**Background**

An exhibition team needs a remote-driven planetary rover model. Visitors wear a headset and drive it round an indoor arena of dry soil, grit and small stones. They should see and hear what the rover would, and work the ground with its soil tools. Between sessions it stands on a plinth, where people touch it.

An exhibition model shop will build it. There is no money for moulds or dies, one fitter assembles it, and the deburring tumbler takes small parts only.

**Goals**

- Four-wheeled, with a forward stereo view and sound from both sides.
- Drive at 0.25 m/s or more and climb a 15 degree slope of soil or grit.
- Turn round inside a 3 m circle.
- Keep all four wheels down over 20 mm stones and hollows, and pass a 90 mm stone under the middle of the body.
- Reach 12 mm or more below the wheel tracks, bring up 0.4 cm³ of soil, and read the ground's resistance up to 0.2 MPa.
- Run two hours on a charge at a mean 40 W, and recharge overnight without being opened.

**Constraints**

- Volume: one a year.
- With the wheels straight it must fit a transport case of 720 x 600 x 300 mm inside.
- Mass: 10 kg at most, so that one person can lift it.
- The middle of the top must bear a hand pressing with 50 N.
- No screws or cables may show on the upper surfaces.
- A stop control on the rover must cut all motors. Releasing it must not start anything, and neither may a lost radio link leave it driving.
- Indoors, 10 to 30 °C, with fine dust.
- Parts and outside work: £7,000 at most.

# The design

**What the arena asks of the rover**

I plan on 8 kg, or 78 N.

- Slope: 78 x sin 15° = 20 N. Rolling in grit, taken as 0.15 of the wheels' load on the slope, adds 11 N. Over four wheels of 80 mm radius that is 0.63 N m each.
- Bad ground: one front wheel may carry half the weight, 39 N.
- Soil tools: a push above about 20 N, a quarter of the weight, would start to lift a front wheel.

**Decisions**

1. **Four driven wheels, the front pair sprung.** Six wheels on rockers would need six drives, and drives are the dearest bought item. Four rigid legs would lift a wheel on a 20 mm stone. Rigid rear legs and sprung front ones should keep all four down.

2. **Steered front wheels.** Skid steering at friction 0.5 must overcome about 78 x 0.5 x 0.235 = 9 N m. That takes 0.8 N m at each wheel, and the slope's share comes on top. Steering by 30° puts the turning centre 470 / tan 30° + 186 = 1,000 mm from the rover's middle, and the outer fender sweeps a circle of about 2.7 m.

3. **A motor in each hub.** Shafts from the body would have to cross the steering and suspension joints. Each 25 mm planetary gearmotor gives 1 N m rated and 2 N m peak at 36 rpm, so 0.30 m/s. Its front half lies inside an aluminium spindle. Two 30 x 42 x 7 bearings on the spindle carry the wheel, so the motor shaft carries torque only. A lip seal keeps dust out. All four drives are alike, which saves set-ups.

4. **Kingpin 44 mm inboard of the wheel's middle.** The motor reaches 58.5 mm inboard and passes through the knuckle, which is bored for it. The price is steering torque: a wheel at peak pulls 2 / 0.08 = 25 N, and 25 x 0.044 = 1.1 N m. The servo gives 1.2 N m rated, and its clutch slips at 2 N m in a collision.

5. **Two arms per front leg.** A single swing arm would tilt the wheel by its full 15°. Here a 115 mm link is the lower arm and the black fender blade the upper one. At full droop the knee moves inward 15 mm and the upper joint 5 mm, 89 mm apart in height, so the upright tilts about 6.5°. The knee rises 29 mm and falls 26 mm.
   - Spring: 1.5 mm wire, 4.7 N/mm, squeezed 8.5 mm. That gives 40 N on a 28 mm lever, or 1.1 N m.
   - The link is milled aluminium, because its leads' channel leaves walls of 2.5 mm. In nylon these would bend some forty times as far. At 39 N the bending stress is about 13 MPa.

6. **Soil tools in two stages.** The tips are stowed 72 mm above the ground, so they need at least 84 mm of travel. Between the housing's foot and the gearmotor's seat there are only 66.5 mm, which rules out a single slide. A screw lowers a flat sheath by 44 mm, and wire ropes round its sheaves move the tool carriage as far again, to 16 mm below the track.
   - Left pod: two 6 mm probes, 57 mm² together. At 15 N they read 0.26 MPa, through a load cell on the rope.
   - Right pod: two corers of 4.5 mm bore. At 16 mm depth they take 0.5 cm³.
   - With rope ratio and friction, 15 N at the tips is about 60 N at the nut and 25 mN m at the screw. The gearmotor is rated at 49.

7. **A flat frame plate with the battery low on it.** The plate is 3 mm aluminium and carries the legs, hull and battery. Dowels set each leg's heading. The 12.8 V, 6.6 Ah lithium iron phosphate pack holds 84 Wh. Two folded bridges hold it down and carry the main board.

8. **A white shell on four pillars, screwed from below.** The camera looks out of a strip on the roof, 246 mm up, and a microphone sits in each rear blade. The nose lids are held by magnets. Roof, flanks and fenders are separate prints, joined by tabs underneath.

9. **Nylon printing for the covers and most brackets.** For one rover a year, the cost limit rules out moulds. Printing also gives the curved shells their bosses and cable ways without extra parts. Bearing seats, pin holes and tool guides are machined afterwards.

10. **A relay for the motor supply.** The stop button breaks its coil circuit. The relay holds only while the motor supply is up, so releasing the button starts nothing until the controller gives a new command. The controller also drops it when no command has come over the radio for 0.5 s, in which the rover goes 0.15 m at full speed. Drive commands stream in all the time, so they must not close the relay again. After a released button or a link that comes back, the controller closes it only when the driver gives a separate start command.

**Making one rover**

- Printed in PA12: hull, shells, blades, caps, wheels, brackets, rear legs, yokes, tool slides and screw fillers. Most are painted; the sheaths are dyed and the carriages left bare, because they slide.
- Laser-cut aluminium: frame plate, pod plates and cap stays; the bulkheads are also folded. The frame plate is too long for the tumbler, so its edges are broken by hand.
- Turned: spindles, sleeves, drive flanges, pins, probes, corers, sheaves, collars and the display post. The knuckles are turned, then milled.
- Bought: gearmotors, servos, bearings, seals, bushes, rod ends, load cells, rope fittings, battery, computer, camera, switches and fasteners. The springs are coiled and the circuit board is made to our layout.

**Leads through the moving legs**

A front wheel's lead rolls in a loop in the yoke as the wheel steers. The tool lead arches over the servo. All three leads of a corner meet the board's leads in the link's channel, under a cover with two screws, so a corner is unplugged without opening the body. A rear motor's lead runs through its hollow leg.

**Order of assembly**

1. Build the four hub drives, the tool slides and the root brackets with their links and springs.
2. Dowel and screw the legs to the frame plate. Fit battery, bridges and board.
3. Lower the hull over them and screw it from below.
4. Fit the rear drives and wheels. Build the front corners from their drives and tool slides, pin them on and mate their plugs.
5. Pin on the blades, then test the stop circuit.
6. Fit grille and deck. Ease the pegs of the two screw fillers to a tight fit and press them into the deck between the tail fins. Fit the lids, then the white shell, and plug in the camera from below.
7. For display, push the support post into its socket under the left front leg, and strap both rear legs down to the plinth.

**Check against the brief**

| Target | Verdict |
|---|---|
| Case 720 x 600 x 300 mm | Met: 634 x 514 x 263 mm, wheels straight |
| 10 kg | Met on the estimate of 8 kg; to be weighed |
| 0.25 m/s | Met: 0.30 m/s |
| 15° slope | Torque met, 0.63 of 1 N m; grip to be tested |
| 3 m circle | Met: about 2.7 m |
| 20 mm stones and hollows | Travel met for one at a time, 29 mm up and 26 mm down at the knee; missed with stones under one diagonal and hollows under the other, which ask 20 + 20 x 230 / 220 = 41 mm of each front wheel. The front arms must get that travel; wheel contact to be tested |
| 90 mm stone | Met with the springs at rest, 101.8 mm under the belly's screw heads; missed with both front legs at full bump, about 81 mm at the innermost screws. The legs must carry the body 10 mm higher, which gives 91 mm there and a height of 273 mm in the case; the front arms' travel and tilt must then be worked out again, and the 1 mm in hand checked with the wheels sunk in grit |
| 12 mm deep, 0.4 cm³, 0.2 MPa | Met by size: 16 mm, 0.5 cm³, 0.26 MPa; whether soil stays in the corers is to be tested |
| Two hours at 40 W | Missed when cold, to be tested when warm: a new pack holds 84 Wh against 80, but gives less near 10 °C |
| Overnight charge, unopened | Met: 6.6 Ah / 1.5 A = 4.4 h, plus the final taper |
| 50 N on the top | To be tested |
| Stereo view and sound | Fitted; to be tested with the headset |
| No screws or cables on the upper surfaces | Screws met: two blackened heads would show between the tail fins, so a black printed filler is pressed in over each. Cables open: each front leg's three leads pass an uncovered window above the knee, which needs a cover that lets the knee bend |
| Stop control and lost link | To be tested |
| £7,000 | Not costed; four like drives and no moulds serve it |
| 10 to 30 °C, fine dust | Not shown: the hubs are sealed, but belly and grille have open air slots. These need dust filters, and the boards' heat at 30 °C must then be worked out |

Trade-offs I accept, except where I name a change:

- The hard painted treads climb only about 14° on a smooth floor.
- The wheel brake is a shorted motor. It damps but does not lock, so the rover creeps on a steep slope, even after a stop or a lost link. This stays open: the creep at 15° must be measured, and the wheels may need a holding brake. On the plinth a push could roll its 8 kg over the edge, so both rear legs are strapped down there. A 20 mm webbing strap with a buckle goes over each leg and down to two eyes screwed into the plinth, one ahead of the leg and one behind it. Straps and eyes are to come with the rover, but are not in the model yet.
- The wheel and steering gearmotors are short for their ratings and need a supplier's confirmation.
- The pack has 5% in hand, so an aged or cold one will miss two hours. Changing it means opening the body. It must grow to about 100 Wh, to give 80 Wh even at four fifths of its capacity; whether age and cold together take more than that fifth is to be tested. At 7.8 Ah it charges in 5.2 h plus the taper, and its room and mass have to be worked out. The model does not yet have this pack, or the higher legs, longer front travel, window covers and dust filters named in the table; all of these hold up its release.
- The lenses stand 16 mm apart, which gives weak depth at a distance.
- The uprights hang 54 mm above the ground, lower than the belly.

design.py (build123d, millimetres) builds the pieces and their assembly, and ends with product, the parts list, where each made piece names the folder of its shop programs. Its other words: bodies: what moves as one, the first standing still; joins: how the copies of a body hold; joints: a tree, each at 0 in the pose drawn; stops: copies that meet at the end of a range; loops: pins that close a linkage; couples: gears, screws, belts and cables; rolls: how it runs on the floor; springs: their two ends; cables: drawn only; order: each copy with the way it comes from, and how far; show: about six seconds of the product at work; along: threaded on before the wire is fixed; digs: goes into the ground; yearly: how many are made in a year; spec: the ratings, loads, sizes and flows of such a product; drives: what moves each axis; tools: tool points with their payload. Part 1 of 4:

FILE: design.py
"""Creos: a remote-driven planetary rover model with four hub drives, sprung and steered front legs, and a telescopic tool slide in each front pod."""

import math
from functools import cache

from build123d import *


# x points to the rover's left, y rearward from the front axle. Handed pieces are drawn for the left side.

# Holes for screws, inserts and magnets, and the play on each side of what goes into a printed piece
M3_CLEAR, M3_HEAD, TAPPING_CLEAR, TAPPING_PILOT, BOSS_D = 3.4, 6.5, 3.2, 2.2, 9
MAGNET_D, MAGNET_T, PLAY = 10, 3, 0.3
DOWEL_L, DOWEL_HOLE, WASHER_T = 8, 6, 0.5  # a dowel's length, and the depth of its blind hole

# Running gear
WHEEL_R, WHEEL_HALF, WHEEL_WALL = 80, 20.5, 3
FRONT_X, REAR_X, WHEELBASE = 230, 220, 470  # middles of the wheels
SLOTS, SPOKES = 18, 3  # every sixth slot of the outer shoulder holds a spoke of the hub disc
SLOT_PLAN, TREAD_GROOVE = [(48, -4.4), (86, -10.4), (86, 10.4), (48, 4.4)], (1.4, 1, 26)  # depth, width, length
KING_OFFSET = 44  # from the wheel's middle to the kingpin
KING_X = FRONT_X - KING_OFFSET
LEG_TURN = 53  # a leg points this far forward, or back, from sideways
LEG_SWING, STEER, TOOL_STROKE = 15, 30, 44  # the stroke of each of the tool slide's two stages

# White shell: a crown and a slope, both cambered along the rover, and an arch over each rear wheel
CROWN_Z, CROWN_FALL = 256, 0.0005
SEAM_X, SEAM_Z, SLOPE = 111, 243, 0.6
CAMBER_Y, CAMBER, SIDE_FALL = 290, (0.0007, 0.0004), 0.12  # camber ahead and behind; the side crease falls straight to the front
REAR_ARCH_X, REAR_ARCH_R, ARCH_CLEAR = 222, 112, 99
RIM, SHELL_WALL, SEAM = 10, 4, 0.2
SIDE_X, SIDE_WALL = 244, 6
ROOF_NOSE, ROOF_CORNER, SEAM_FRONT, NOTCH = (0, 173), (86, 178), (SEAM_X, 207), (190, 306)
SEAM_KNEE, SEAM_TEE, SEAM_SIDE, ARM_END = (SEAM_X, 299), (186, 427), (SIDE_X + 4, 321), (169, 456)
ROOF_TAIL, ROOF_TAIL_CORNER = (0, 296), (90, 304)
FLANK_KNEE, FLANK_TIP = (202, 206), (227, 124)
FLANK_FOOT = [(100, 94), (220, 105), (290, 112), (330, 109), (375, 104)]  # lower edge, y and z
FENDER_TOE = [(283, 100), (345, 100), (345, 158), (328, 158)]  # under the side crease the fender's seam slants forward; y and z
ROOF_TABS = [(SEAM_X, 244, 0), (SEAM_X, 288, 0), (146, 359, -30)]  # x, y on the seam, and the tab's heading
FENDER_TABS = [(221, 367, 30), (198, 406, 30)]
TAB_REACH, TAB_W, TAB_T = 8, 12, 5
ROOF_FIELD = [(27, 190), (78, 194), (95, 214), (95, 288), (27, 282)]  # where the shell is thinned from below
FLANK_FIELD = [(140, 296), (204, 338), (215, 215), (232, 165), (232, 318), (184, 388)]
FENDER_TAIL = [(SIDE_X + 4, 530), (229, 550), (200, 547), (192, 505)]
SHELL_SEATS = [(122, 266, 222), (155, 402, 196)]  # tops of the pillars that carry the shell
PILLAR_D, PILLAR_GRIP = 14, 10
STRIP_PLAN, STRIP_FLOOR, STRIP_CHIN = [(19, 171), (21, 185), (14, 286)], 251, 242
STRIP_TOP, STRIP_NECK = [(10, 180), (12, 187), (7, 279)], 187
STRIP_SCREWS, STRIP_SCREW_Z = (220, 268), 245
CAMERA_WAY = [(-3, 185), (3, 185), (8, 190), (34, 198), (30, 207), (2, 197), (-3, 191)]
CAMERA, CAMERA_AT, LENS_X = (26, 9, 7), (0, 174, 243), 8

# Front blade: a sloping panel that runs into an arch over the pod
BLADE_AT, BLADE_SLOPE, BLADE_WALL = (95, 183, 233), (0.56, 0.03), 7
FRONT_ARCH_X, FRONT_ARCH_R, FRONT_ARCH_CLEAR = 232, 111, 99
# y, then x of the section's inner end, its shoulder and its skirt
BLADE_ROWS = [(-80, 170, 236, 256), (-58, 170, 238, 259), (-35, 170, 240, 261), (-10, 165, 240, 262), (15, 155, 239, 262), (40, 140, 234, 258), (65, 125, 223, 249),
              (90, 110, 209, 237), (120, 92, 194, 221), (160, 70, 180, 204), (200, 70, 171, 192), (250, 70, 164, 183), (310, 70, 158, 176)]
BLADE_PLAN = [(85, 175), (191, 8), (191, -50), (208, -72), (238, -70), (275, -48), (275, 298), (177, 298)]
BLADE_HOLLOW = [(40, 150), (150, 40), (215, 52), (290, 52), (290, 305), (40, 305)]
SKIRT_FOOT = [(320, 150), (180, 103), (108, 103), (74, 146), (-90, 146)]  # lower edge, y and z
PANEL_PLAN, PANEL_T = [(104, 178), (181, 54), (208, 100), (175, 176), (157, 245)], 4
PANEL_LINES = [((113, 164), (176, 173)), ((146, 109), (190, 143)), ((172, 66), (200, 119)), ((138, 168), (200, 84)), ((116, 184), (188, 65))]
PANEL_PEGS, PEG_D = [(150, 190), (182, 98)], 4
CAP_GAP, CAP_SWEEP = 2.5, [(-1, -1.8), (1, 4)]  # room for the cap at full lock: the side, and its tilt against the blade at full droop and full bump

# Hull: half rings from the belly up
BELLY_Z, PLATE_T, HULL_WALL = 104, 3, 3
FLOOR_Z, RIM_Z, TAIL_Y = BELLY_Z + PLATE_T, 182, 418
BELLY = [(44, 84), (94, 92), (106, 135), (108, 200), (108, 395), (85, TAIL_Y)]
HULL_RINGS = [(FLOOR_Z, BELLY),
              (123, [(44, 68), (110, 104), (118, 140), (122, 200), (126, 395), (92, TAIL_Y)]),
              (142, [(41, 65), (122, 109), (126, 140), (132, 200), (136, 392), (96, TAIL_Y)]),
              (168, [(39, 84), (108, 128), (118, 152), (126, 200), (130, 400), (88, 442)]),
              (RIM_Z, [(38, 94), (100, 138), (112, 165), (120, 200), (122, 400), (84, 438)])]
TUNNEL_AT, TUNNEL_FALL, TUNNEL = (0, 68, 124), 9, [(140, -43), (44, 0)]  # the arch under the nose falls rearward, degrees; half of its section
CHIN = [(116, [(78, 88.4), (45, 73.2)]), (138, [(78, 82.3), (42, 65.5)])]  # the bevel round its mouth: z, and half of its plan
TUNNEL_FOOT = [(44, 176), (73, 92)]  # where it meets the frame plate
FLOOR_OPENING = [(56, 187), (72, 140), (95, 140), (96, 390), (80, 406)]
HULL_SCREWS, HULL_CLEAR = [(80, 101), (48, 182), (101, 165), (101, 310), (66, 410)], 4.2  # wide holes under washers take up 0.3% of error in the hull's size
HATCH = [(80, 206), (80, 408)]  # the opening under grille and deck
NOSE_AT, NOSE_RISE = (0, 74, 154), 8  # the nose deck rises rearward from here, degrees
SILL = [(0, 176), (60, 179), (150, 191)]
LID_PLAN, LID_HEIGHT = [(3, 5), (41, 3), (98, 38), (66, 98), (3, 100)], 9  # on the nose deck
LID_MAGNETS, LID_CORNER = [(40, 14), (58, 88)], [(75, 66), (38, 91.8)]  # the opening's corner is cut off for the rear magnet
FINS, FIN_PITCH, FIN_T, FIN_FRONT, FIN_TOP = 15, 13.6, 6, 189, 214
DECK_Y = 300  # where grille and rear deck meet
GRILLE_SCREW, DECK_SCREWS, COVER_T = (6.5 * FIN_PITCH, 288), [(112, 318), (4.5 * FIN_PITCH, 424)], 4
COVER_SCREWS = [GRILLE_SCREW, *DECK_SCREWS]
FILLER_PEG, FILLER_PEG_Y = (3, 3), DECK_SCREWS[1][1] + 6.2  # diameter and length; it stands behind the screw that the filler hides
EAR_PLAN, MIC_AT, MIC_D = [(94, 316), (162, 448), (110, 444), (82, 382), (84, 320)], (116, 376, 205), 14
DECK_PLAN, DECK_ROOM = [(98, DECK_Y), (98, 410), (78, 436)], ([(92, 303), (92, 400), (74, 414)], [(86, 303), (86, 370), (80, 376)])
STOP_HOLE, JACK_HOLE, SWITCH_HOLE = 16.5, 8.5, (19.2, 12.9)  # standard panel holes
JACK_PANEL, SWITCH_PANEL, CONNECTOR_AT = 3, 2, (135.5, 335, 156)  # wall at the sockets and the rocker; the camera's connector on the hull's side
TAIL_Z, STOP_X, SWITCH_X, JACK_X = 126, 42, 0, -42  # controls under the tail

# Front leg, in its own frame: s outward from the kingpin, t across. Only the ends of its pins and the rod end lie open
ROOT_S, ROOT_Z, LINK_L, LINK_DROP = -135, 129, 115, 22
KNEE_S, KNEE_Z = ROOT_S + LINK_L * math.cos(math.radians(LINK_DROP)), ROOT_Z - LINK_L * math.sin(math.radians(LINK_DROP))
LINK_W, LINK_EDGE, LINK_TOP, LINK_BOTTOM = 14, 0.8, 14, -6  # top and bottom from the line of its pins
LINK_STEP = (100, 5.5)  # its top steps down toward the knee: x, z
CHANNEL_W, CHANNEL_X, CHANNEL_TOP, CHANNEL_R, ROOT_SLOT = 9, (4.5, 108), 12, 2.2, (-30, 9)  # the leads' channel in its underside, and the slot from above that opens it at the root
LINK_COVER, LINK_COVER_X, LINK_SCREWS, LINK_BOSS = (11, 2), (19, 109.5), [(24, 2), (86, 2)], 5  # the channel's cover
LINK_SCREW, LINK_TAP, LINK_DRILL = 2, 6, 8
PIN_D, PIN_PLAY, BUSH_D, BUSH_L, BUSH_FLANGE, FORK_W = 5, 0.02, 6, 6, (10, 0.5), 26
FORK_GAP = LINK_W + 2 * (BUSH_FLANGE[1] + PLAY)
LEVER, SPRING_Z, SPRING_D, SPRING_WIRE, SPRING_COILS, SPRING_L, SPRING_FREE = 28, 110, 14, 1.5, 5.5, 25, 33.5
BUFFER_Z, BRACKET_MOUTH, BRACKET_TAIL, BRACKET_TOP, BRACKET_FLOOR = 123.5, -122, -184, 146, 117
POST_S, BRACKET_HOLES, REAR_LEG_HOLES = -139, (-151, -176), (-114, -139)
REAR_THROAT = [(-13, 6, 0.5), (-16.5, 24, 10.5)]  # both ends of the way from a rear motor to its leg's duct: outward, ahead and up from the socket
LEG_DOWEL, BRACKET_DOWELS, REAR_LEG_DOWELS = 3, [(-144, 9), (-144, -9)], [(-108, 0), (-145, 0)]  # they set each leg's heading on the frame plate
HINGE_S, HINGE_T, HINGE_Z, EYE_R = -208, 83, 194, 6.5  # the blade's hinge
BALL_R, BALL_TURN, BALL_Z, MAST_D, MAST_Z = 16, 73, 175, 11, 158  # the rod end that carries the blade
BALL_BORE, BALL_W, BALL_LUG = 4, 7, 5
BALL_FORK = BALL_W + 2 * (PLAY + BALL_LUG)
YOKE_R, YOKE_ROOM, YOKE_NOSE, YOKE_Z = 27, 20, 13.2, (54.5, 61, 99, 107)  # underside, floor, joint, top
YOKE_KEEL = [(12, YOKE_Z[0]), (21.5, 59), (27.5, 65.5), (45, 73)]  # radius, z; a shallow cone under the block holds the lower bearing
YOKE_RIB = (26.6, 228, 246)  # the pale rib beside the tool housing: reach, and its two headings
YOKE_SCREWS, YOKE_HEAD_Z = [(23.2, 98), (30, 174), (23.2, 260)], 69  # radius, degrees
YOKE_DOWEL, YOKE_DOWEL_HOLE, YOKE_DOWELS = 2, 5, [(30.5, 161), (22.8, 249)]  # they bring the two bearing seats in line
LOOP_R, LOOP_TURNS, LOOP_Z = (13, 21.3), (130, 238), (74, 102)  # room for the loop of the wheel motor's lead, in the yoke and under the post
DUCT_T, DUCT_S, DUCT_SLIT = (-1, 7), -15.5, (1.6, 4.4, 113)  # the post's duct, and the slit through which its leads are laid in
KING_BEARING, KING_FIT, KING_RELIEF = (10, 19, 5), 0.006, 15.5  # 6800
KING_SEAT = KING_BEARING[1] + 0.02  # the outer rings slip in, so that the post lifts off with its servo
KNUCKLE_D, KNUCKLE_HALF, KNUCKLE_FLATS = 38, 18.5, (14, -9)
SERVO_D, SERVO_L, SERVO_TAIL, SERVO_PCD, SERVO_PILOT = 22, 30, (20, 14, 1.5), 14, 8  # gearhead, then the flat motor with its driver and its bevelled end
SERVO_SEAT, SERVO_SINK = SERVO_PILOT + 0.02, (2.2, 4.6, 0.35)  # bore for its pilot; hole, countersink and its rim for M2
SERVO_OUTLET, SERVO_TURN = (13.8, 3.5, 3), 120  # reach, width and height of its lead's outlet, which faces the duct
POST_D, POST_FOOT, POST_SOCKET, POST_MAGNET, FOOT_STUD = 6, 13, (6.1, 7.5), (6, 2), (4, 16)

# Hub drive: z runs outward along the axle from the wheel's middle, x is up
MOTOR_D, MOTOR_L, MOTOR_TAIL, MOTOR_FACE, MOTOR_PCD, MOTOR_PILOT = 25, 54, (18, 4, 0.5), -0.5, 17, 10  # gearhead and motor, then the encoder
MOTOR_OUTLET, MOTOR_MOUTH = (5, 4, 3.5), 3  # the elbow of its lead on the encoder's end; its mouth lies behind the axle and faces forward
MOTOR_BORE, SHAFT_D, SHAFT_FLAT = MOTOR_D + 0.1, 6, 2.5
HUB_BEARING, BEARING_Z, BEARING_FIT = (30, 42, 7), -16, 0.015  # 6806; interference of the bearing seats
STAY_Z = KNUCKLE_FLATS[0] - KING_OFFSET  # inner face of the pod plate
SPINDLE_END, SPINDLE_FLANGE, SPINDLE_SPIGOT, SEAL_D = 2, (43, -27, -22), 28, 32
CLIP_GROOVE, CLIP_W = (29, -2, -0.4), 2.3  # snap ring SW 30: it has no lugs, and lies on the bearing's inner ring alone
SPINDLE_HOLES = [(x, y) for x in (15, -15) for y in (10, -10)]
HUB_D, HUB_BACK, HUB_LIP, HUB_PCD, SEAL_W = 56, -21.5, 38, 49, 4
SLEEVE_TAP, SLEEVE_DRILL, D_PLAY, SINK = 7, 9, 0.04, (2.7, 5.6)  # SINK: hole and countersink for M2.5
FLANGE_RECESS, WEB_Z, WEB_T, WHEEL_SPIGOT, WHEEL_PCD = (39.6, 3), 6.5, 3, 20, 32
DISC_Z, DISC_R = WEB_Z + WEB_T, 27

# Caps over the wheels
CAP_WALL, CAP_RIM, CAP_SCREW = 2.6, 131, (23.2, 121)
CAP_SECTION = [(-61, 30), (27, 30), (27, 67), (20, 84.5), (0, 87.5), (-26, 87), (-43, 85), (-57, 73), (-61, 60)]  # along the axle, radius; the bevel clears the wheel's shoulder by 3

# Tool housing on the pod. Its slide is: a screw lowers a sheath, and two wire ropes round the sheath's sheaves move the carriage in it as far again
STAY_X = FRONT_X + STAY_Z
HOUSING_PLAN, HOUSING_Z = [(171, -27.5), (172, -46), (184, -74), (STAY_X, -74), (STAY_X, -27.5)], (71, 80, 137.5)  # underside, floor, the gearbox's seat
HOUSING_SCREWS, HOUSING_PILOT = [(-69, 79), (-69, 114), (-32, 79), (-32, 98)], 1.7
SLIDE, TOOL_PITCH = Location((183.5, -47, 0), (0, 0, 18)), 23  # the slide's own frame: X outboard, Y from the front tool to the rear one
TOOL_WINDOW, TOOL_WINDOW_Z, TOOL_WINDOW_TURN = (4.5, 18), 84, 227  # each tool shows through a slot
OVERRUN, SLIDE_PLAY = 0.5, 0.25  # the hard stops lie beyond the controller's range
CARRIAGE, CARRIAGE_PLAY, CARRIAGE_Z = (7.6, 7, 2.8), 0.5, HOUSING_Z[1] + OVERRUN + TOOL_STROKE  # width, height, corner radius; it floats, so that the tools find their guides
SHEATH_WALL, SHEATH_FLOOR, SHEATH_TOP, SHEATH_BOSS = 1.8, 78, 141, (9.7, 8.6, 129.5)  # reach, width and underside of the lift sheave's boss
SHEAVE, SHEAVE_PIN, PUSH_SHEAVE, LIFT_SHEAVE = (10, 8, 2.4), (2, 8), (1.2, 1.6, 76), (7.2, -8, 136)  # outside, root, width; their middles in the slide's frame
SHEAVE_BORE, SHEAVE_GROOVE, ROPE_D, ROPE_STOP = SHEAVE_PIN[0] + 0.1, 1.2, 0.5, (2, 2)
TERMINAL, TERMINAL_Z, TERMINAL_NUT = (2, 6.5, 6.5), 78, (4, 1.6, 2.2)  # the lift rope's stud: thread, its length, the square barrel above it; its nut's flats, hexagon and height
TENSION_SPRING, TENSION_Z = (4, 0.5, 5.5, 10), (74.4, 81.4, 84)  # outside, wire, coils, free length: 8 N as fitted; the nut's face, and the roof above the spring
LOAD_CELL, CELL_SEAT, CELL_TIP, CELL_FREE, CELL_SCREWS, CELL_Z = (28, 6, 2), 0.5, 2.5, 12, (15, 22), 138  # the push rope hangs on it; lengths from the rope
CELL_LEDGE, SPLICE = (124.5, 130), (4.5, 4.5, 10)  # foot and underside of its ledge; the potted joint of the tool lead
LEAD_AT, LEAD_D, LEAD_PITCH, LEAD_L, LEAD_NUT = (194, -41.7), 4, 0.7, 66, (7, 4)
ARM_Y, NUT_Z = (-47.3, -38), CARRIAGE_Z + 5  # the sheath's arm, which traps the nut
TOOL_MOTOR, TOOL_GEARBOX, TOOL_MOTOR_OFFSET = (10, 12, 21), (18, 12, 9), 9  # an N20 with its encoder hangs from the gearbox beside the screw
TOOL_PLUG, CRADLE_Z, CRADLE_CORNER = (8, 4, 6), 103.5, (185.6, -30.2, 127)  # its socket with the plug in; the cradle's floor, and the corner in which the cores rise
THRUST_BEARING, THRUST_Z, THRUST_RELIEF, COLLAR = (4, 8, 3), 74.5, 6.2, (6, 5.2, 3)  # MR84; the collar's flats, shoulder and height
THRUST_SEAT, SPANNER_BAY = THRUST_BEARING[1] + 0.03, (-12.5, 7)  # the outer ring is bonded in; the bay under it, along the slide's Y
HOME_MAGNET, HOME_Z, HOME_SWITCH, HOME_AT = (4, 2), 133, (4, 1.5, 3), (176.5, -27.8)
TOOL_D, TOOL_STUD, TOOL_GUIDE, TOOL_GUIDE_SLOT = 6, 6, 6.2, 7.4  # the rear guide is round, the front one a slot along the pitch
TOOL_L = CARRIAGE_Z - HOUSING_Z[0] - 1  # stowed, the tips lie inside the sheath; lowered, 16 under the wheel's track
CORE_D, CORE_L, CORE_SLOT = 4.5, 20, (3, 12)  # a closed cup, and above it a slot that lets the air out and a push wire in
CORE_TOP = CORE_L + CORE_SLOT[1] - TOOL_L
CORE_POINT = CORE_TOP + 0.3 * CORE_D  # the drill's point
CROSS_D, CROSS_Z = 2.5, -14  # takes a bar to tighten the tool

# Electrics
BATTERY, BATTERY_Y = (106, 134, 28), 259
PAD, PAD_GAP = (30, 14, 3), 2  # foam round the battery, squeezed by a third
HAT_H = BATTERY[2] + PAD_GAP
HAT_T, HAT_W, HAT_FOOT, HAT_TAB, HAT_SCREW_X, HAT_HOLE = 2, 32, 74, (80, 18), 67, 3.6
BOARD, BOARD_HOLES, BOARD_HOLE, STANDOFF_D, STANDOFF_L = (140, 124, 1.6), (88, 98), 3.2, 4.2, 8
BOARD_Z = FLOOR_Z + HAT_H + STANDOFF_L
COMPUTER_Y, COMPUTER_HOLES, COMPUTER_Z = 134, (58, 49), 126  # Raspberry Pi hole pattern
VENTS, VENT_PITCH, VENT, VENT_Y = 5, 10, (4, 32), 368
LEAD_CONNECTOR, LEAD_LANE = (15, 4.6, 1.25), -2.2  # length, thickness and pitch of a mated two-row connector; the leads' side of the link's channel
LEG_LEADS = {"front wheel": (2.5, 6, 55, -1), "steering": (2, 4, 38, 9.7), "tools": (2.5, 10, 70, 4.5)}  # diameter, poles, and x and z of the connector in the link

LEG = Location((KING_X, 0, 0), (0, 0, -LEG_TURN))
REAR_LEG = Location((REAR_X - KING_OFFSET, WHEELBASE, 0), (0, 0, LEG_TURN))
NOSE = Location(NOSE_AT, (NOSE_RISE, 0, 0))
UP, DOWN, OUT, IN = Vector(0, 0, 1), Vector(0, 0, -1), Vector(1, 0, 0), Vector(-1, 0, 0)
AHEAD, BEHIND = Vector(0, -1, 0), Vector(0, 1, 0)
ON_FLOOR = (Align.CENTER, Align.CENTER, Align.MIN)
UNDER = (Align.CENTER, Align.CENTER, Align.MAX)


# Surfaces


def blend(a, b, width):
    """The higher of two heights, rounded over width where they cross."""
    return (a + b + math.hypot(a - b, width)) / 2


def arch_z(dy, radius):
    """Height of an arch over an axle; past 55 degrees it runs on straight."""
    on = min(abs(dy), radius * math.sin(math.radians(55)))
    return WHEEL_R + math.sqrt(radius**2 - on**2) - (abs(dy) - on) * math.tan(math.radians(55))


def shell_z(x, y):
    """Height of the white shell's upper face."""
    x, camber = abs(x), CAMBER[y > CAMBER_Y] * (y - CAMBER_Y) ** 2
    outward = blend(x - SEAM_X, 0, 20) / (SIDE_X - SEAM_X)
    fall = camber * (1 - outward) + SIDE_FALL * blend(SEAM_SIDE[1] - y, 0, 20) * outward
    crown, slope = CROWN_Z - CROWN_FALL * x**2 - camber / 2, SEAM_Z - SLOPE * (x - SEAM_X) - fall
    arch = arch_z(y - WHEELBASE, REAR_ARCH_R) - (0.016 if x > REAR_ARCH_X else 0.006) * (x - REAR_ARCH_X) ** 2
    return blend(-blend(-crown, -slope, 5), arch, 6)


def blade_z(x, y):
    """Height of the front blade's upper face."""
    panel = BLADE_AT[2] - BLADE_SLOPE[0] * (x - BLADE_AT[0]) - BLADE_SLOPE[1] * (y - BLADE_AT[1]) - 0.008 * min(y - 15, 0) ** 2
    arch = arch_z(y - 3, FRONT_ARCH_R) - (0.014 if x > FRONT_ARCH_X else 0.004) * (x - FRONT_ARCH_X) ** 2
    return blend(panel, arch, 4)


def ear_z(x, y):
    """Height of the blades beside the rear deck."""
    return 231 - 0.3 * (x - 90) - (0.004 if y > 375 else 0.001) * (y - 375) ** 2


# Outlines and bodies


def polar(r, degrees):
    return r * math.cos(math.radians(degrees)), r * math.sin(math.radians(degrees))


def circle_of(pcd, count, start=0):
    return [polar(pcd / 2, start + 360 * k / count) for k in range(count)]


WHEEL_HOLES, FLANGE_HOLES, MOTOR_HOLES, SERVO_HOLES = circle_of(WHEEL_PCD, 4), circle_of(HUB_PCD, 4, 45), circle_of(MOTOR_PCD, 2), circle_of(SERVO_PCD, 3)


def corners(size):
    return [(i * size[0] / 2, j * size[1] / 2) for j in (-1, 1) for i in (1, -1)]


def point(frame, *p):
    return (frame * Pos(*p)).position


def whole(half):
    """A half outline and its mirror image as one outline."""
    return [*half, *((-x, y) for x, y in half[::-1] if x)]


def inset(plan, by):
    """An anticlockwise outline with its edges moved inward: all by one amount, or the edge after each corner by its own."""
    by = by if isinstance(by, list) else [by] * len(plan)
    ways = [(Vector(b) - Vector(a)).normalized() for a, b in zip(plan, plan[1:] + plan[:1])]
    out = []
    for k, (x, y) in enumerate(plan):
        u, v = ways[k - 1], ways[k]
        turn = u.cross(v).Z
        move = (v * by[k - 1] - u * by[k]) / turn if abs(turn) > 0.2 else Vector(-u.Y - v.Y, u.X + v.X) * (by[k - 1] + by[k]) / 4
        out.append((x + move.X, y + move.Y))
    return out


def ring(plan, z, r=0.0, lift=0.0):
    """An outline with its corners eased over r, at the height z or laid on the surface z(x, y) + lift."""
    pts, r = [Vector(p) for p in plan], r if isinstance(r, list) else [r] * len(plan)
    ease = [[p + (q - p).normalized() * min(d, 0.45 * (q - p).length) for q in (pts[k - 1], pts[(k + 1) % len(pts)])] for k, (p, d) in enumerate(zip(pts, r))]
    up = lambda p: Vector(p.X, p.Y, (z(p.X, p.Y) if callable(z) else z) + lift)
    steps, edges = [k / 5 for k in range(6)], []
    for k, (p, (a, b)) in enumerate(zip(pts, ease)):
        c = ease[(k + 1) % len(pts)][0]
        if r[k]:
            edges.append(Edge.make_bezier(up(a), up(p), up(b)))
        edges.append(Edge.make_spline([up(b + (c - b) * t) for t in steps], parameters=steps) if callable(z) else Edge.make_line(up(b), up(c)))
    return Wire(edges)


def stack(*rings):
    """A faceted body through rings."""
    return Solid.make_loft(list(rings), ruled=True)


def prism(plan, z0, z1, r=0.0):
    return Solid.extrude(Face(ring(plan, z0, r)), (0, 0, z1 - z0))


def across(side, x0, x1, r=0.0):
    """A side outline (y, z) drawn out from x0 to x1."""
    return Plane.YZ * prism(side, x0, x1, r)


def slab(side, y0, y1, r=0.0):
    """An outline (x, z) drawn out from y0 to y1."""
    return Plane.XZ * prism(side, -y1, -y0, r)


def sector(r0, r1, start, end, z0, z1):
    """A part of a ring about Z, between two headings."""
    return Rot(0, 0, start) * Solid.revolve(Plane.XZ * Face(ring([(r0, z0), (r1, z0), (r1, z1), (r0, z1)], 0)), end - start, Axis.Z)


def block(x0, x1, y0, y1, z0, z1):
    return Solid.make_box(x1 - x0, y1 - y0, z1 - z0, Plane((x0, y0, z0)))


def rod(at, way, d, length):
    """A cylinder from a point along a direction."""
    return Solid.make_cylinder(d / 2, length, Plane(Vector(at), z_dir=way))


def turned(section, r=0.0):
    """A body of revolution about Z from its section (radius, z)."""
    return Solid.revolve(Plane.XZ * Face(ring(section, 0, r)), 360, Axis.Z)


def d_shaft(z0, z1, play=0.0):
    """The motors' 6 mm shaft with its flat."""
    return rod((0, 0, z0), UP, SHAFT_D + play, z1 - z0) - block(SHAFT_FLAT + play / 2, SHAFT_D, -SHAFT_D, SHAFT_D, z0, z1)


def trim(plan, surface, bevels, r=0.0, drop=7):
    """Upright walls round a plan, bevelled where they meet the surface."""
    top = inset(plan, [b * (drop + 4) / drop for b in bevels])
    return stack(ring(plan, 60, r), ring(plan, surface, r, -drop), ring(top, surface, r, 4), ring(top, 290, r))


def section(points, y, edge=()):
    """A curve across the rover through points (x, z), then straight through edge, and closed below."""
    top = [Vector(x, y, z) for x, z in points]
    rest = [top[-1], *(Vector(x, y, z) for x, z in edge)]
    rest += [Vector(rest[-1].X, y, -20), Vector(top[0].X, y, -20), top[0]]
    return Wire([Edge.make_spline(top, parameters=list(range(len(top)))), *(Edge.make_line(a, b) for a, b in zip(rest, rest[1:]))])


@cache
def under_roof(depth):
    """All that lies more than depth under the middle of the white shell."""
    return Solid.make_loft([section([(x, shell_z(x, y) - depth) for x in range(-198, 199, 18)], y) for y in range(160, 481, 40)])


@cache
def under_side(depth, rear):
    """The same for a flank or a rear fender, inside its side wall."""
    x0, ys = (156, range(310, 567, 16)) if rear else (99, range(100, 445, 43))
    x1 = SIDE_X - (SIDE_WALL if depth else 1.5)
    xs = [x0 + (x1 - x0) * k / 9 for k in range(10)]
    return Solid.make_loft([section([(x, shell_z(x, y) - depth) for x in xs], y, [] if depth else [(SIDE_X, shell_z(x1, y) - 3)]) for y in ys])


@cache
def under_blade(depth):
    """All that lies more than depth under the front blade's face and inside its skirt."""
    wires = []
    for y, inner, shoulder, skirt in BLADE_ROWS:
        top = [(x := inner + (shoulder - 4 - inner) * k / 7, blade_z(x, y) - depth) for k in range(8)]
        z, w = blade_z(shoulder, y) - depth, skirt - shoulder - 0.7 * depth
        roll = [(0.3, 0.17), (0.68, 0.62), (0.9, 1.4), (1, 2.5), (1.06, 3.8), (1.1, 5.4)]
        wires.append(section([*top, *((shoulder + i * w, z - j * w) for i, j in roll)], y))
    return Solid.make_loft(wires)


def under_patch(surface, depth, xs, ys):
    return Solid.make_loft([section([(x, surface(x, y) - depth) for x in xs], y) for y in ys])


def cut(*bodies):
    add(list(bodies), mode=Mode.SUBTRACT)


def pairs(*bodies):
    """Bodies on the left, with their images on the right."""
    return [*bodies, *(b.mirror(Plane.YZ) for b in bodies)]


def right(part):
    """The right-hand piece of a left-hand one."""
    with BuildPart() as p:
        add(part.mirror(Plane.YZ))
    return p.part


def insert_hole(at, way, d, length):
    """The hole for a heat-set insert, with room behind it for the screw's tip."""
    return rod(at, way, d + 1, length + 1.5)


def magnet_pocket(at, way):
    return rod(at, way, MAGNET_D + 2 * PLAY, MAGNET_T)


def pillar(x, y, top, foot):
    """A pillar for the white shell, with a lead-in."""
    r = PILLAR_D / 2
    return Pos(x, y, 0) * turned([(0, foot), (r, foot), (r, top - 0.8), (r - 0.8, top), (0, top)])


def pillar_hole(x, y, top):
    """For the screw that comes up through a pillar."""
    return rod((x, y, top), DOWN, M3_CLEAR, PILLAR_GRIP + 1) + rod((x, y, top - PILLAR_GRIP), DOWN, M3_HEAD, top - BELLY_Z)


def seat(at, way, d, depth, lead=0.4):
    """A round seat with a lead-in at its mouth."""
    return Plane(Vector(at), z_dir=way) * turned([(0, 0), (d / 2 + lead, 0), (d / 2, lead), (d / 2, depth), (0, depth)])


# White shell


def tab_frame(x, y, heading):
    """The face on which a tab meets the boss above it, at its screw; X points across the seam."""
    return Location((x, y, round(shell_z(x, y) - RIM - 2)), (0, 0, heading)) * Pos(-TAB_REACH, 0, 0)


def tab(at):
    half = TAB_W / 2
    return at * (prism([(-5, -half), (TAB_REACH + 13, -half), (TAB_REACH + 13, half), (-5, half)], -TAB_T, 0, 3) - rod((0, 0, 0), DOWN, TAPPING_CLEAR, TAB_T))


def tab_boss(at):
    return at * rod((0, 0, 0), UP, BOSS_D, 12)


def tab_pilot(at):
    return at * rod((0, 0, 0), UP, TAPPING_PILOT, 10)


def seat_boss(x, y, z):
    return rod((x, y, z - 3), UP, PILLAR_D + 6, shell_z(x + PILLAR_D / 2 + 3, y) - z + 1)


def seat_socket(x, y, z):
    """Takes a pillar's top, and the insert for its screw."""
    return seat((x, y, z - 3), UP, PILLAR_D + 1, 3, 0.8) + rod((x, y, z - 3), DOWN, PILLAR_D + 2.6, 1) + insert_hole((x, y, z), UP, 3, 6)


@cache
def make_roof():
    both = lambda half: half + half[::-1]
    plan = inset(whole([ROOF_NOSE, ROOF_CORNER, SEAM_FRONT, SEAM_KNEE, SEAM_TEE, ARM_END, ROOF_TAIL_CORNER, ROOF_TAIL]), both([0, 0, SEAM, SEAM, SEAM, 0, 0]))
    bevels, radii = both([7, 7, 0.4, 0.4, 0.4, 3, 3]), [0, 10, 0, 0, 0, 0, 14, 0, 14, 0, 0, 0, 0, 10]
    tabs, chin = [tab_frame(*t) for t in ROOF_TABS], STRIP_PLAN[1][0] + 0.3
    with BuildPart() as p:
        add(under_roof(0) & trim(plan, shell_z, bevels, radii))
        cut(under_roof(RIM))
        cut(*pairs(under_roof(SHELL_WALL) & prism(ROOF_FIELD, 200, 270, 6)))
        # Bosses for the flanks' tabs, and the rear seats
        add(pairs(*map(tab_boss, tabs), seat_boss(*SHELL_SEATS[1])))
        cut(*pairs(*map(tab_pilot, tabs), seat_socket(*SHELL_SEATS[1])))
        # Bed of the sensor strip
        cut(prism(inset(whole(STRIP_PLAN), -0.3), STRIP_FLOOR, 270), block(-chin, chin, 160, STRIP_NECK + 0.3, 230, STRIP_FLOOR + 1))
        # Its cable way and screws
        cut(prism(CAMERA_WAY, 235, STRIP_FLOOR - 2.5))
        with Locations(*((0, y, STRIP_SCREW_Z) for y in STRIP_SCREWS)):
            Cylinder(BOSS_D / 2, 4, align=ON_FLOOR)
            Cylinder(M3_HEAD / 2, 5, align=UNDER, mode=Mode.SUBTRACT)
            Cylinder(TAPPING_CLEAR / 2, 10, align=ON_FLOOR, mode=Mode.SUBTRACT)
    return p.part


def below_flank():
    return across([(100, 0), (FLANK_FOOT[-1][0], 0), *FLANK_FOOT[::-1]], 200, 260)


@cache
def make_flank():
    plan = inset([SEAM_FRONT, NOTCH, FLANK_KNEE, FLANK_TIP, (SIDE_X - 5, 112), (SIDE_X + 4, 126), SEAM_SIDE, SEAM_TEE, SEAM_KNEE], [0, 0, 0, 0, 0, 0, SEAM, SEAM, SEAM])
    tabs = [tab_frame(*t) for t in FENDER_TABS]
    with BuildPart() as p:
        add(under_side(0, False) & trim(plan, shell_z, [7, 3, 3, 4, 0, 0, 0.4, 0.4, 0.4], [0, 5, 12, 5, 0, 0, 0, 0, 0]))
        cut(under_side(RIM, False).moved(Pos(-0.1, 0, 0)), below_flank())
        cut(across(inset(FENDER_TOE, -SEAM), SIDE_X - SIDE_WALL - 2 * SEAM, SIDE_X + 1))
        cut(under_side(SHELL_WALL, False) & prism(FLANK_FIELD, 100, 270, 5))
        # Tabs under the roof, bosses for the fender, and the front seat
        add([*(tab(tab_frame(*t)) for t in ROOF_TABS), *map(tab_boss, tabs), seat_boss(*SHELL_SEATS[0])])
        cut(*map(tab_pilot, tabs), seat_socket(*SHELL_SEATS[0]))
    return p.part


@cache
def make_flank_right():
    return right(make_flank())


@cache
def make_rear_fender():
    plan = inset([ARM_END, SEAM_SIDE, *FENDER_TAIL], [SEAM, 0, 0, 0, 0, 0])
    with BuildPart() as p:
        add(under_side(0, True) & trim(plan, shell_z, [0.4, 0, 2, 2, 3, 3], [0, 0, 0, 10, 6, 24]))
        cut(under_side(RIM, True).moved(Pos(-0.1, 0, 0)))
        add(across(inset(FENDER_TOE, SEAM), SIDE_X - SIDE_WALL, SIDE_X))
        # Wheel arch and lower edge
        cut(rod((SIDE_X - SIDE_WALL - 3, WHEELBASE, WHEEL_R), OUT, 2 * ARCH_CLEAR, 20))
        cut(below_flank(), block(200, 260, FLANK_FOOT[-1][0] - 1, 570, 0, FLANK_FOOT[-1][1] - 0.2))
        add([tab(tab_frame(*t)) for t in FENDER_TABS])
    return p.part


@cache
def make_rear_fender_right():
    return right(make_rear_fender())


def make_sensor_strip():
    plan, top = whole(STRIP_PLAN), lambda x, y: 259 + (y - STRIP_TOP[0][1]) * 0.04
    (w, d, h), (_, y, z) = CAMERA, CAMERA_AT
    with BuildPart() as p:
        add(stack(ring(inset(plan, [2.5, 0, 0, 0, 2.5, 0]), STRIP_CHIN, 2), ring(plan, shell_z, 2, 0.3), ring(whole(STRIP_TOP), top, 2)))
        cut(block(-30, 30, STRIP_NECK, 300, 230, STRIP_FLOOR))
        # Camera pocket, cable way, lens holes and screw holes
        cut(block(-w / 2 - PLAY, w / 2 + PLAY, y, y + d + 2 * PLAY, 230, z + h), block(-3, 3, y + d, 190, 230, z + h - 1))
        cut(*pairs(rod((LENS_X, y, z + h / 2), AHEAD, 4, 10)))
        with Locations(*((0, at, STRIP_FLOOR) for at in STRIP_SCREWS)):
            Cylinder(TAPPING_PILOT / 2, 7.6, align=ON_FLOOR, mode=Mode.SUBTRACT)
    return p.part


# Body


def tunnel(wall):
    """The arch under the nose, or with a wall all that lies below its inner face."""
    return Location(TUNNEL_AT, (-TUNNEL_FALL, 0, 0)) * slab(whole([(x + 0.2 * wall, z + wall) for x, z in TUNNEL]), -30, 180)


def vents(y):
    return [((k - (VENTS - 1) / 2) * VENT_PITCH, y) for k in range(VENTS)]


def computer_places():
    return [(x, COMPUTER_Y + y) for x, y in corners(COMPUTER_HOLES)]


def hull_body(wall):
    """The hull's outer body, or with a wall the room inside it."""
    rings = [(z + wall * ((z == FLOOR_Z) - (z == RIM_Z)), inset(whole(half), wall * 1.3)) for z, half in HULL_RINGS]
    body = stack(*(ring(plan, z, 4) for z, plan in rings))
    sill = prism(whole([(150, 40), *((x, y + wall) for x, y in SILL[::-1])]), 100, 210)
    return body - (sill & NOSE * block(-160, 160, -40, 150, -wall, 80)) - tunnel(wall)


def lid_opening(by=0.0):
    a, b, c, _, e = inset(LID_PLAN, [18, 18, 7, 7, 7])
    return inset([a, b, c, *LID_CORNER, e], by)


def rear_bar(play=0.0):
    """The bar of a rear leg; with play, the notch that the hull has for it."""
    under = [(-15, 90), (-148, 90)] if play else [(-15, 75), (-100, FLOOR_Z + 2), (-100, FLOOR_Z), (-148, FLOOR_Z)]
    return REAR_LEG * slab([(-148 - play, 124 + play), (-104, 131 + play), (-15, 97 + play), *under], -9 - play, 9 + play)


def make_hull():
    hinge, (x, y, z) = LEG * Pos(HINGE_S, HINGE_T, HINGE_Z), SHELL_SEATS[0]
    lug = [(-EYE_R, -40), (EYE_R, -22), (EYE_R, EYE_R), (-EYE_R, EYE_R), (-14, -16)]
    with BuildPart() as p:
        add(hull_body(0))
        cut(stack(*(ring(whole([(half[0][0], 40), *half]), z) for z, half in CHIN)))
        # Lugs for the blades' hinges and pillars for the shell
        add(pairs(hinge * slab(lug, -LINK_W / 2, LINK_W / 2, [0, 0, 5, 5, 0])))
        cut(hull_body(HULL_WALL))
        add(pairs(pillar(x, y, z, 150), rod((x, y, FLOOR_Z), UP, PILLAR_D, 50) & hull_body(HULL_WALL / 2)))
        cut(*pairs(hinge * rod((0, -LINK_W, 0), BEHIND, BUSH_D, 2 * LINK_W), pillar_hole(x, y, z)))
        # The floor is open but for a flange with screw bosses
        cut(prism(whole(FLOOR_OPENING), BELLY_Z, FLOOR_Z + HULL_WALL + 0.5, 4))
        add(pairs(*(rod((*at, FLOOR_Z), UP, BOSS_D, 9) for at in HULL_SCREWS), *(rod((*at, RIM_Z - 1), DOWN, BOSS_D, 8) for at in COVER_SCREWS)))
        cut(*pairs(*(insert_hole((*at, FLOOR_Z), UP, 3, 6) for at in HULL_SCREWS), *(insert_hole((*at, RIM_Z), DOWN, 3, 6) for at in COVER_SCREWS)))
        # Bosses for the computer, and air slots under it
        add([rod((*at, COMPUTER_Z), DOWN, 7, 20) - tunnel(HULL_WALL / 2) for at in computer_places()])
        cut(*(insert_hole((*at, COMPUTER_Z), DOWN, 2.5, 5) for at in computer_places()))
        with BuildSketch(Plane.XY.offset(COMPUTER_Z)):
            with Locations(*vents(COMPUTER_Y)):
                SlotOverall(VENT[1], VENT[0], 90)
        extrude(amount=FLOOR_Z - COMPUTER_Z, mode=Mode.SUBTRACT)
        # Hatch, and the lids' openings and magnets
        add(pairs(*(NOSE * rod((*at, -1), DOWN, MAGNET_D + 4, 4) for at in LID_MAGNETS)))
        cut(prism(whole(HATCH), RIM_Z - HULL_WALL - 1, RIM_Z + 1, 6))
        cut(*pairs(NOSE * prism(lid_opening(), -HULL_WALL - 1, 1, 3), *(NOSE * magnet_pocket((*at, 0), DOWN) for at in LID_MAGNETS)))
        # Pad for the camera's connector, which a hand reaches from under the flank
        add(rod(CONNECTOR_AT, IN, 22, 11.5))
        cut(rod(CONNECTOR_AT, IN, JACK_HOLE, 5), rod(Vector(CONNECTOR_AT) + IN * JACK_PANEL, IN, 17, 12))
        # Notches for the legs
        half = FORK_W / 2 + 0.4
        cut(*pairs(LEG * block(BRACKET_TAIL - 4, -110, -half, half, 100, BRACKET_TOP + 0.4), LEG * block(BRACKET_TAIL - 4, ROOT_S + 4.5, -half - 3, half + 3, 100, ROOT_Z + 5), rear_bar(0.4)))
        # Stop button, charging socket and rocker switch
        with BuildSketch(Plane.XZ.offset(-TAIL_Y - 1)):
            for at, d in ((STOP_X, STOP_HOLE), (JACK_X, JACK_HOLE)):
                with Locations((at, TAIL_Z)):
                    Circle(d / 2)
            with Locations((SWITCH_X, TAIL_Z)):
                Rectangle(*SWITCH_HOLE)
        extrude(amount=8, mode=Mode.SUBTRACT)
        cut(rod((JACK_X, TAIL_Y - JACK_PANEL, TAIL_Z), AHEAD, 20, 3), Pos(SWITCH_X, TAIL_Y - SWITCH_PANEL, TAIL_Z) * block(-13, 13, -4, 0, -9, 9))
    return p.part


@cache
def make_nose_lid():
    with BuildPart() as p:
        add(stack(ring(LID_PLAN, 0, 3), ring(inset(LID_PLAN, [9, 9, 6, 4, 4]), LID_HEIGHT, 3)))
        add(stack(ring(lid_opening(1), -HULL_WALL, 3), ring(lid_opening(0.3), -2, 3), ring(lid_opening(0.3), 0, 3)))  # spigot
        cut(prism(lid_opening(2.8), -HULL_WALL, LID_HEIGHT - 3, 3), *(magnet_pocket((*at, 0), UP) for at in LID_MAGNETS))
        cut(rod(((Vector(LID_PLAN[2]) + Vector(LID_PLAN[3])) / 2 + OUT * 4), UP, 14, 1.5))  # nail notch
    return p.part


def make_nose_lid_right():
    return right(make_nose_lid())


def fin_places():
    return [(k - (FINS - 1) / 2) * FIN_PITCH for k in range(FINS)]


def make_grille():
    half, end, base = fin_places()[-1] + FIN_T / 2 + 1, DECK_Y - SEAM, RIM_Z + COVER_T
    side, sill = HATCH[0][0] - 2, (HATCH[0][1] + 0.3, RIM_Z - HULL_WALL - 0.2)
    with BuildPart() as p:
        with BuildSketch(Plane.YZ):
            Polygon((FIN_FRONT - 1, RIM_Z), (end, RIM_Z), (end, 200), (222, 200), (206, base), (FIN_FRONT + 1, base), align=None)
        extrude(amount=half, both=True)
        for x in fin_places():
            front, top = FIN_FRONT + 0.0006 * x * x, FIN_TOP - 6 * (x / half) ** 8
            fin = [(front, RIM_Z + 1), (end, RIM_Z + 1), (end, top), (front + 22, top), (front + 9, top - 9)]
            add(across(fin, x - FIN_T / 2, x + FIN_T / 2, [0, 0, 0, 9, 6]))
        # Room inside and air slots between the fins
        with BuildSketch(Plane.YZ):
            Polygon((214, RIM_Z), (end - 3, RIM_Z), (end - 3, 197), (224, 197), (214, 188), align=None)
        extrude(amount=side, both=True, mode=Mode.SUBTRACT)
        with Locations((0, 261, 198)):
            with GridLocations(FIN_PITCH, 1, FINS - 5, 1):
                Box(3, 50, 14, mode=Mode.SUBTRACT)
        # A tongue under the sill and two screws
        with BuildSketch(Plane.YZ):
            with Locations(sill):
                Polygon((-6, -3), (4, -3), (4, 4.2), (0, 4.2), (0, 0), (-5, 0), (-6, -1), align=None)
        extrude(amount=50, both=True)
        cut(*pairs(*cover_hole(GRILLE_SCREW)))
    return p.part


def cover_hole(at):
    return [rod((*at, RIM_Z), UP, M3_CLEAR, 10), rod((*at, RIM_Z + COVER_T), UP, M3_HEAD, 24)]


def ear():
    """A blade beside the rear deck, on its foot and stalk, with the arm and pillar for the white shell."""
    (x, y, z), mic_x = SHELL_SEATS[1], MIC_AT[0]
    under = lambda depth: under_patch(ear_z, depth, (70, 120, 170), range(305, 466, 20))
    with BuildPart() as p:
        add(under(0) & trim(EAR_PLAN, ear_z, [1, 3, 5, 5, 3], 5, 4))
        cut(under(7))
        add(prism([(100, 364), (mic_x, 364), (mic_x, 398), (100, 398)], RIM_Z + 1, 240, 3) & under(4))
        add(prism([(94, 310), (119, 310), (119, 402), (94, 402)], RIM_Z, RIM_Z + COVER_T + 0.5, 4))
        add([prism([(104, 383), (x + 1, y - 5), (x - 1, y + 5), (104, 396)], RIM_Z + 1, z - 4), pillar(x, y, z, RIM_Z)])
    return p.part

def make_rear_deck():
    """The deck with its finned tail, and the two blades that hold the microphones."""
    plan, base, gap = whole(DECK_PLAN), RIM_Z + COVER_T, FIN_PITCH - FIN_T
    with BuildPart() as p:
        add(stack(ring(plan, RIM_Z, 5), ring(plan, base, 5), ring(inset(plan, [8, 20, 44, 20, 8, 0]), FIN_TOP - 1, 5)))
        # Fins of the tail
        with BuildSketch(*(Plane.YZ.offset(x + FIN_T / 2) for x in fin_places()[1:-2])):
            Polygon((380, FIN_TOP), (380, FIN_TOP - 9), (392, FIN_TOP - 9), (419, base + 1), (440, base + 1), (440, FIN_TOP), align=None)
        extrude(amount=gap, mode=Mode.SUBTRACT)
        add(pairs(ear()))
        # Room inside, microphones with their cable ways, and screws
        cut(stack(ring(whole(DECK_ROOM[0]), RIM_Z, 5), ring(whole(DECK_ROOM[1]), FIN_TOP - 4, 3)))
        cut(*pairs(pillar_hole(*SHELL_SEATS[1]), rod(MIC_AT, IN, MIC_D + 2 * PLAY, 3.5), rod(MIC_AT, IN, 5, 12), rod(Vector(MIC_AT) + IN * 10, (-2, 0, -1), 5, 28)))
        cut(*pairs(*(hole for at in DECK_SCREWS for hole in cover_hole(at))))
        cut(*pairs(rod((DECK_SCREWS[1][0], FILLER_PEG_Y, base + 1), DOWN, FILLER_PEG[0] - 0.05, FILLER_PEG[1] + 0.5)))  # for the screw fillers' pegs, with 0.05 of interference
    return p.part


def make_screw_filler():
    # It hides the head of a cover screw between two fins of the tail. Its peg is pressed into the deck; a blade under its rear edge lifts it out
    (_, y), floor, (peg, peg_l) = DECK_SCREWS[1], RIM_Z + COVER_T + 1, FILLER_PEG
    with BuildPart() as p:
        with BuildSketch(Plane.YZ):
            Polygon((y - 4.9, floor), (y - 3.4, floor), (y - 3.4, floor + 1.2), (y + 3.4, floor + 1.2), (y + 3.4, floor), (y + 8, floor),
                    (y + 8, floor + 1.2), (y + 4.5, floor + 3.2), (y - 4.9, floor + 3.2), align=None)
        extrude(amount=(FIN_PITCH - FIN_T) / 2 - PLAY, both=True)
        add(rod((0, FILLER_PEG_Y, floor - peg_l), UP, peg, peg_l + 1))
    return p.part


# Front legs

BALL_AT = (*polar(BALL_R, BALL_TURN), BALL_Z)


@cache
def make_blade():
    """The upper arm of the front leg, with the fender."""
    hinge, ball = LEG * Pos(HINGE_S, HINGE_T, HINGE_Z), LEG * Pos(BALL_AT)
    lug = [(-EYE_R, -EYE_R), (EYE_R, -EYE_R), (22, 40), (-EYE_R, 40)]
    eye, gap = [(-4.5, -4.5), (4.5, -4.5), (8, 7), (-8, 7)], BALL_W / 2 + PLAY
    with BuildPart() as p:
        add(under_blade(0) & trim(BLADE_PLAN, blade_z, [4, 4, 4, 3, 3, 0, 3, 8], [6, 30, 10, 10, 12, 0, 0, 0], 4))
        cut(under_blade(BLADE_WALL) & prism(BLADE_HOLLOW, 0, 300))
        # Wheel arch, with more room ahead for the steered cap, and the skirt's lower edge
        cut(rod((140, 0, WHEEL_R), OUT, 2 * FRONT_ARCH_CLEAR, 140), rod((140, -12, WHEEL_R + 8), OUT, 2 * FRONT_ARCH_CLEAR - 22, 140))
        cut(across([(SKIRT_FOOT[-1][0], 0), (SKIRT_FOOT[0][0], 0), *SKIRT_FOOT], 100, 290))
        for lock, tilt in CAP_SWEEP:
            cut(ball * Rot(0, tilt, 0) * ball.inverse() * Location((KING_X, 0, WHEEL_R), (0, 0, lock * STEER)) * Pos(KING_OFFSET, 0, 0) * cap_dome(-CAP_GAP, 0) & block(205, 290, -90, 90, 140, 200))
        # Fork for the hinge
        add([under_blade(BLADE_WALL / 2) & hinge * slab(lug, *t, [5, 5, 0, 0]) for t in ((-FORK_W / 2, -FORK_GAP / 2), (FORK_GAP / 2, FORK_W / 2))])
        cut(hinge * rod((0, -20, 0), BEHIND, PIN_D, 38))
        # Fork for the rod end with room for its pin's clip, and holes for the panel's pegs
        add([ball * slab(eye, *t, [3, 3, 0, 0]) for t in ((-BALL_FORK / 2, -gap), (gap, BALL_FORK / 2))])
        cut(ball * rod((0, -12, 0), BEHIND, BALL_BORE, 24), ball * rod((0, -gap, 0), BEHIND, 14.4, 2 * gap), ball * block(-4, 12, BALL_FORK / 2, BALL_FORK / 2 + 3, -5, 4.2))
        cut(*(rod((*at, blade_z(*at) - 4), UP, PEG_D + 2 * PLAY, 10) for at in PANEL_PEGS))
    return p.part


@cache
def make_blade_right():
    return right(make_blade())


@cache
def make_leg_panel():
    """The raised panel on the blade."""
    patch, face = (range(95, 226, 26), range(45, 266, 22)), lambda x, y: blade_z(x, y) + PANEL_T
    with BuildPart() as p:
        add(under_patch(face, 0, *patch) & trim(PANEL_PLAN, face, [2] * 5, 6, 2.5))
        cut(under_blade(0).moved(Pos(0, 0, 0.1)))
        add([rod((*at, blade_z(*at) + 2), DOWN, PEG_D, 5.5) for at in PANEL_PEGS])
        for a, b in PANEL_LINES:
            a, b = (Vector(*q, face(*q)) for q in (a, b))
            cut(Plane(a, x_dir=b - a, z_dir=(b - a).cross(UP).cross(b - a)) * block(0, (b - a).length, -0.3, 0.3, -0.7, 3))
    return p.part


def make_leg_panel_right():
    return right(make_leg_panel())


def on_link(s, z):
    """A level offset from the root pin, in the link's own slanted axes."""
    c, n = polar(1, LINK_DROP)
    return s * c - z * n, s * n + z * c


def link_outline():
    """Corners of the link with their radii, anticlockwise: knee, top, lever with the spring's seat, root."""
    seat, half = SPRING_Z + SPRING_L - ROOT_Z, SPRING_D / 2 + 1.8
    lever = [(-42, LINK_TOP, 2), (-42, seat - 2, 1), (-LEVER - half - 2, seat - 2, 1), (-LEVER - half, seat, 3.5), (-LEVER + half, seat, 3.5)]
    knee = [(LINK_L + 6, LINK_BOTTOM, 6), (LINK_L + 6, LINK_STEP[1], 5), (LINK_STEP[0] + 5, LINK_STEP[1], 4), (LINK_STEP[0] - 2, LINK_TOP, 2)]
    return [*knee, (-3, LINK_TOP, 10), *((*on_link(s, z), r) for s, z, r in lever), (-5.5, LINK_BOTTOM, 6)]


def rounded(outline):
    """A face from corners (x, y, radius)."""
    face = Face(Wire.make_polygon([c[:2] for c in outline]))
    for x, y, r in outline:
        if r:
            face = face.fillet_2d(r, [face.vertices().sort_by_distance((x, y, 0))[0]])
    return face


def link_pocket(x0, x1, width, bosses=()):
    """Corners (x, across, radius) of a pocket along the link, round the screw bosses on one of its walls."""
    half, reach = width / 2, LINK_BOSS / 2
    round_bosses = [at for x, w in bosses[::-1] for at in ((x + reach, half), (x + reach, w - CHANNEL_R), (x - reach, w - CHANNEL_R), (x - reach, half))]
    return [(*at, CHANNEL_R) for at in ((x0, -half), (x1, -half), (x1, half), *round_bosses, (x0, half))]


LINK_CHANNEL, LINK_REBATE, LINK_SLOT = link_pocket(*CHANNEL_X, CHANNEL_W, LINK_SCREWS), link_pocket(*LINK_COVER_X, LINK_COVER[0]), link_pocket(*ROOT_SLOT, CHANNEL_W)
LINK_UNDERSIDE = Plane.XZ.offset(-LINK_BOTTOM)


def make_link():
    """The lower arm: X runs from the root pin to the knee pin, Z along the pins."""
    with BuildPart() as p:
        with BuildSketch():
            add(rounded(link_outline()))
            with Locations((0, 0), (LINK_L, 0)):
                Circle(BUSH_D / 2, mode=Mode.SUBTRACT)
        extrude(amount=LINK_W / 2, both=True)
        chamfer([edge for face in p.faces().filter_by(Plane.XY) for edge in face.outer_wire().edges()], LINK_EDGE)
        # The leads' channel, its cover's rebate and screw holes, and the slot at the root
        for outline, low, high in ((LINK_CHANNEL, LINK_BOTTOM, CHANNEL_TOP), (LINK_REBATE, LINK_BOTTOM, LINK_BOTTOM + LINK_COVER[1]), (LINK_SLOT, LINK_STEP[1], LINK_TOP)):
            with BuildSketch(Plane.XZ.offset(-low)):
                add(rounded(outline))
            extrude(amount=low - high, mode=Mode.SUBTRACT)
        with Locations(LINK_UNDERSIDE.offset(-LINK_COVER[1])):
            with Locations(*LINK_SCREWS):
                Hole(LINK_SCREW / 2, LINK_TAP)
                Hole(0.4 * LINK_SCREW, LINK_DRILL)
    return p.part


def make_link_cover():
    # Closes the link's channel over the front leg's connectors
    with BuildPart() as p:
        with BuildSketch():
            add(rounded(link_pocket(LINK_COVER_X[0] + PLAY, LINK_COVER_X[1] - PLAY, LINK_COVER[0] - 2 * PLAY)))
        extrude(amount=-LINK_COVER[1])
        with Locations(*LINK_SCREWS):
            CounterSinkHole(0.6 * LINK_SCREW, 1.15 * LINK_SCREW, LINK_COVER[1], 90)
    return p.part


def make_root_bracket():
    """Holds the link's root and its spring; only its mouth shows."""
    mouth, top, floor, spring_s, (c, n) = BRACKET_MOUTH, BRACKET_TOP, BRACKET_FLOOR, ROOT_S - LEVER, polar(1, LINK_DROP + LEG_SWING)
    sill = lambda s: (s, ROOT_Z + (LINK_BOTTOM - (s - ROOT_S) * n) / c)  # the link lies on it at full droop
    well, edge = SPRING_D / 2 + 1, ROOT_S + 5.5
    with BuildPart() as p:
        with BuildSketch(Plane.XZ):
            Polygon((BRACKET_TAIL, FLOOR_Z), (-133, FLOOR_Z), (mouth, 119), (mouth, top), (-130, top), (-142, 139), (-174, 136), (BRACKET_TAIL, floor), align=None)
        extrude(amount=FORK_W / 2, both=True)
        chamfer(p.faces().sort_by(Axis.X)[-1].edges(), 1.2)
        # Slot for the link, with the spring's well and spigot
        with BuildSketch(Plane.XZ):
            Polygon((BRACKET_TAIL - 6, floor), (spring_s - well, floor), (spring_s - well, SPRING_Z), (spring_s + well, SPRING_Z), (spring_s + well, floor), (edge, floor), sill(edge),
                    sill(mouth + 4), (mouth + 4, top - 2.8), (mouth - 6, top - 2.8), (mouth - 6, top + 4), (BRACKET_TAIL - 6, top + 4), align=None)
        extrude(amount=FORK_GAP / 2, both=True, mode=Mode.SUBTRACT)
        with Locations((spring_s, 0, SPRING_Z)):
            Cylinder(SPRING_D / 2 - SPRING_WIRE - 0.5, BUFFER_Z - SPRING_Z, align=ON_FLOOR)
        # Pin hole, inserts, dowels and the support post's socket
        with Locations(Plane.XZ * Pos(ROOT_S, ROOT_Z)):
            Hole(PIN_D / 2)
        cut(*(insert_hole((s, 0, FLOOR_Z), UP, 4, 6) for s in BRACKET_HOLES), *(rod((*at, FLOOR_Z), UP, LEG_DOWEL, DOWEL_HOLE) for at in BRACKET_DOWELS))
        cut(rod((POST_S, 0, FLOOR_Z), UP, *POST_SOCKET))
    return p.part


def yoke_body(z0, z1):
    """The pale block round the kingpin: faceted inboard, with a fork for the link. The pod plate stops on its outboard faces, 2 degrees past the steering angle."""
    fork = [Vector(KNEE_S - 7, t * FORK_W / 2).rotate(Axis.Z, -LEG_TURN) for t in (1, -1)]
    plan = [polar(YOKE_NOSE, -STEER), polar(YOKE_NOSE, STEER), polar(YOKE_R, 91), *((v.X, v.Y) for v in fork), polar(36, 175), polar(YOKE_R, 256), polar(YOKE_R, 269)]
    side = [(30, YOKE_Z[0]), (30, YOKE_Z[3]), (-24, YOKE_Z[3]), (KNEE_S - 8, YOKE_Z[2] + 1.5), (KNEE_S - 8, YOKE_Z[0])]
    rib = prism([(0, 0), *(polar(YOKE_RIB[0], degrees) for degrees in YOKE_RIB[1:])], z0, z1, [0, 0.8, 0.8])
    return (prism(plan, z0, z1, [0, 0, 0, 1, 1, 2, 2, 0]) & Rot(0, 0, -LEG_TURN) * slab(side, -40, 40)) + rod((0, 0, z0), UP, 2 * YOKE_NOSE - 0.1, z1 - z0) + rib


def yoke_screws():
    return [polar(*at) for at in YOKE_SCREWS]


def yoke_dowels():
    return [polar(*at) for at in YOKE_DOWELS]


def lead_loop():
    return sector(*LOOP_R, *LOOP_TURNS, *LOOP_Z)
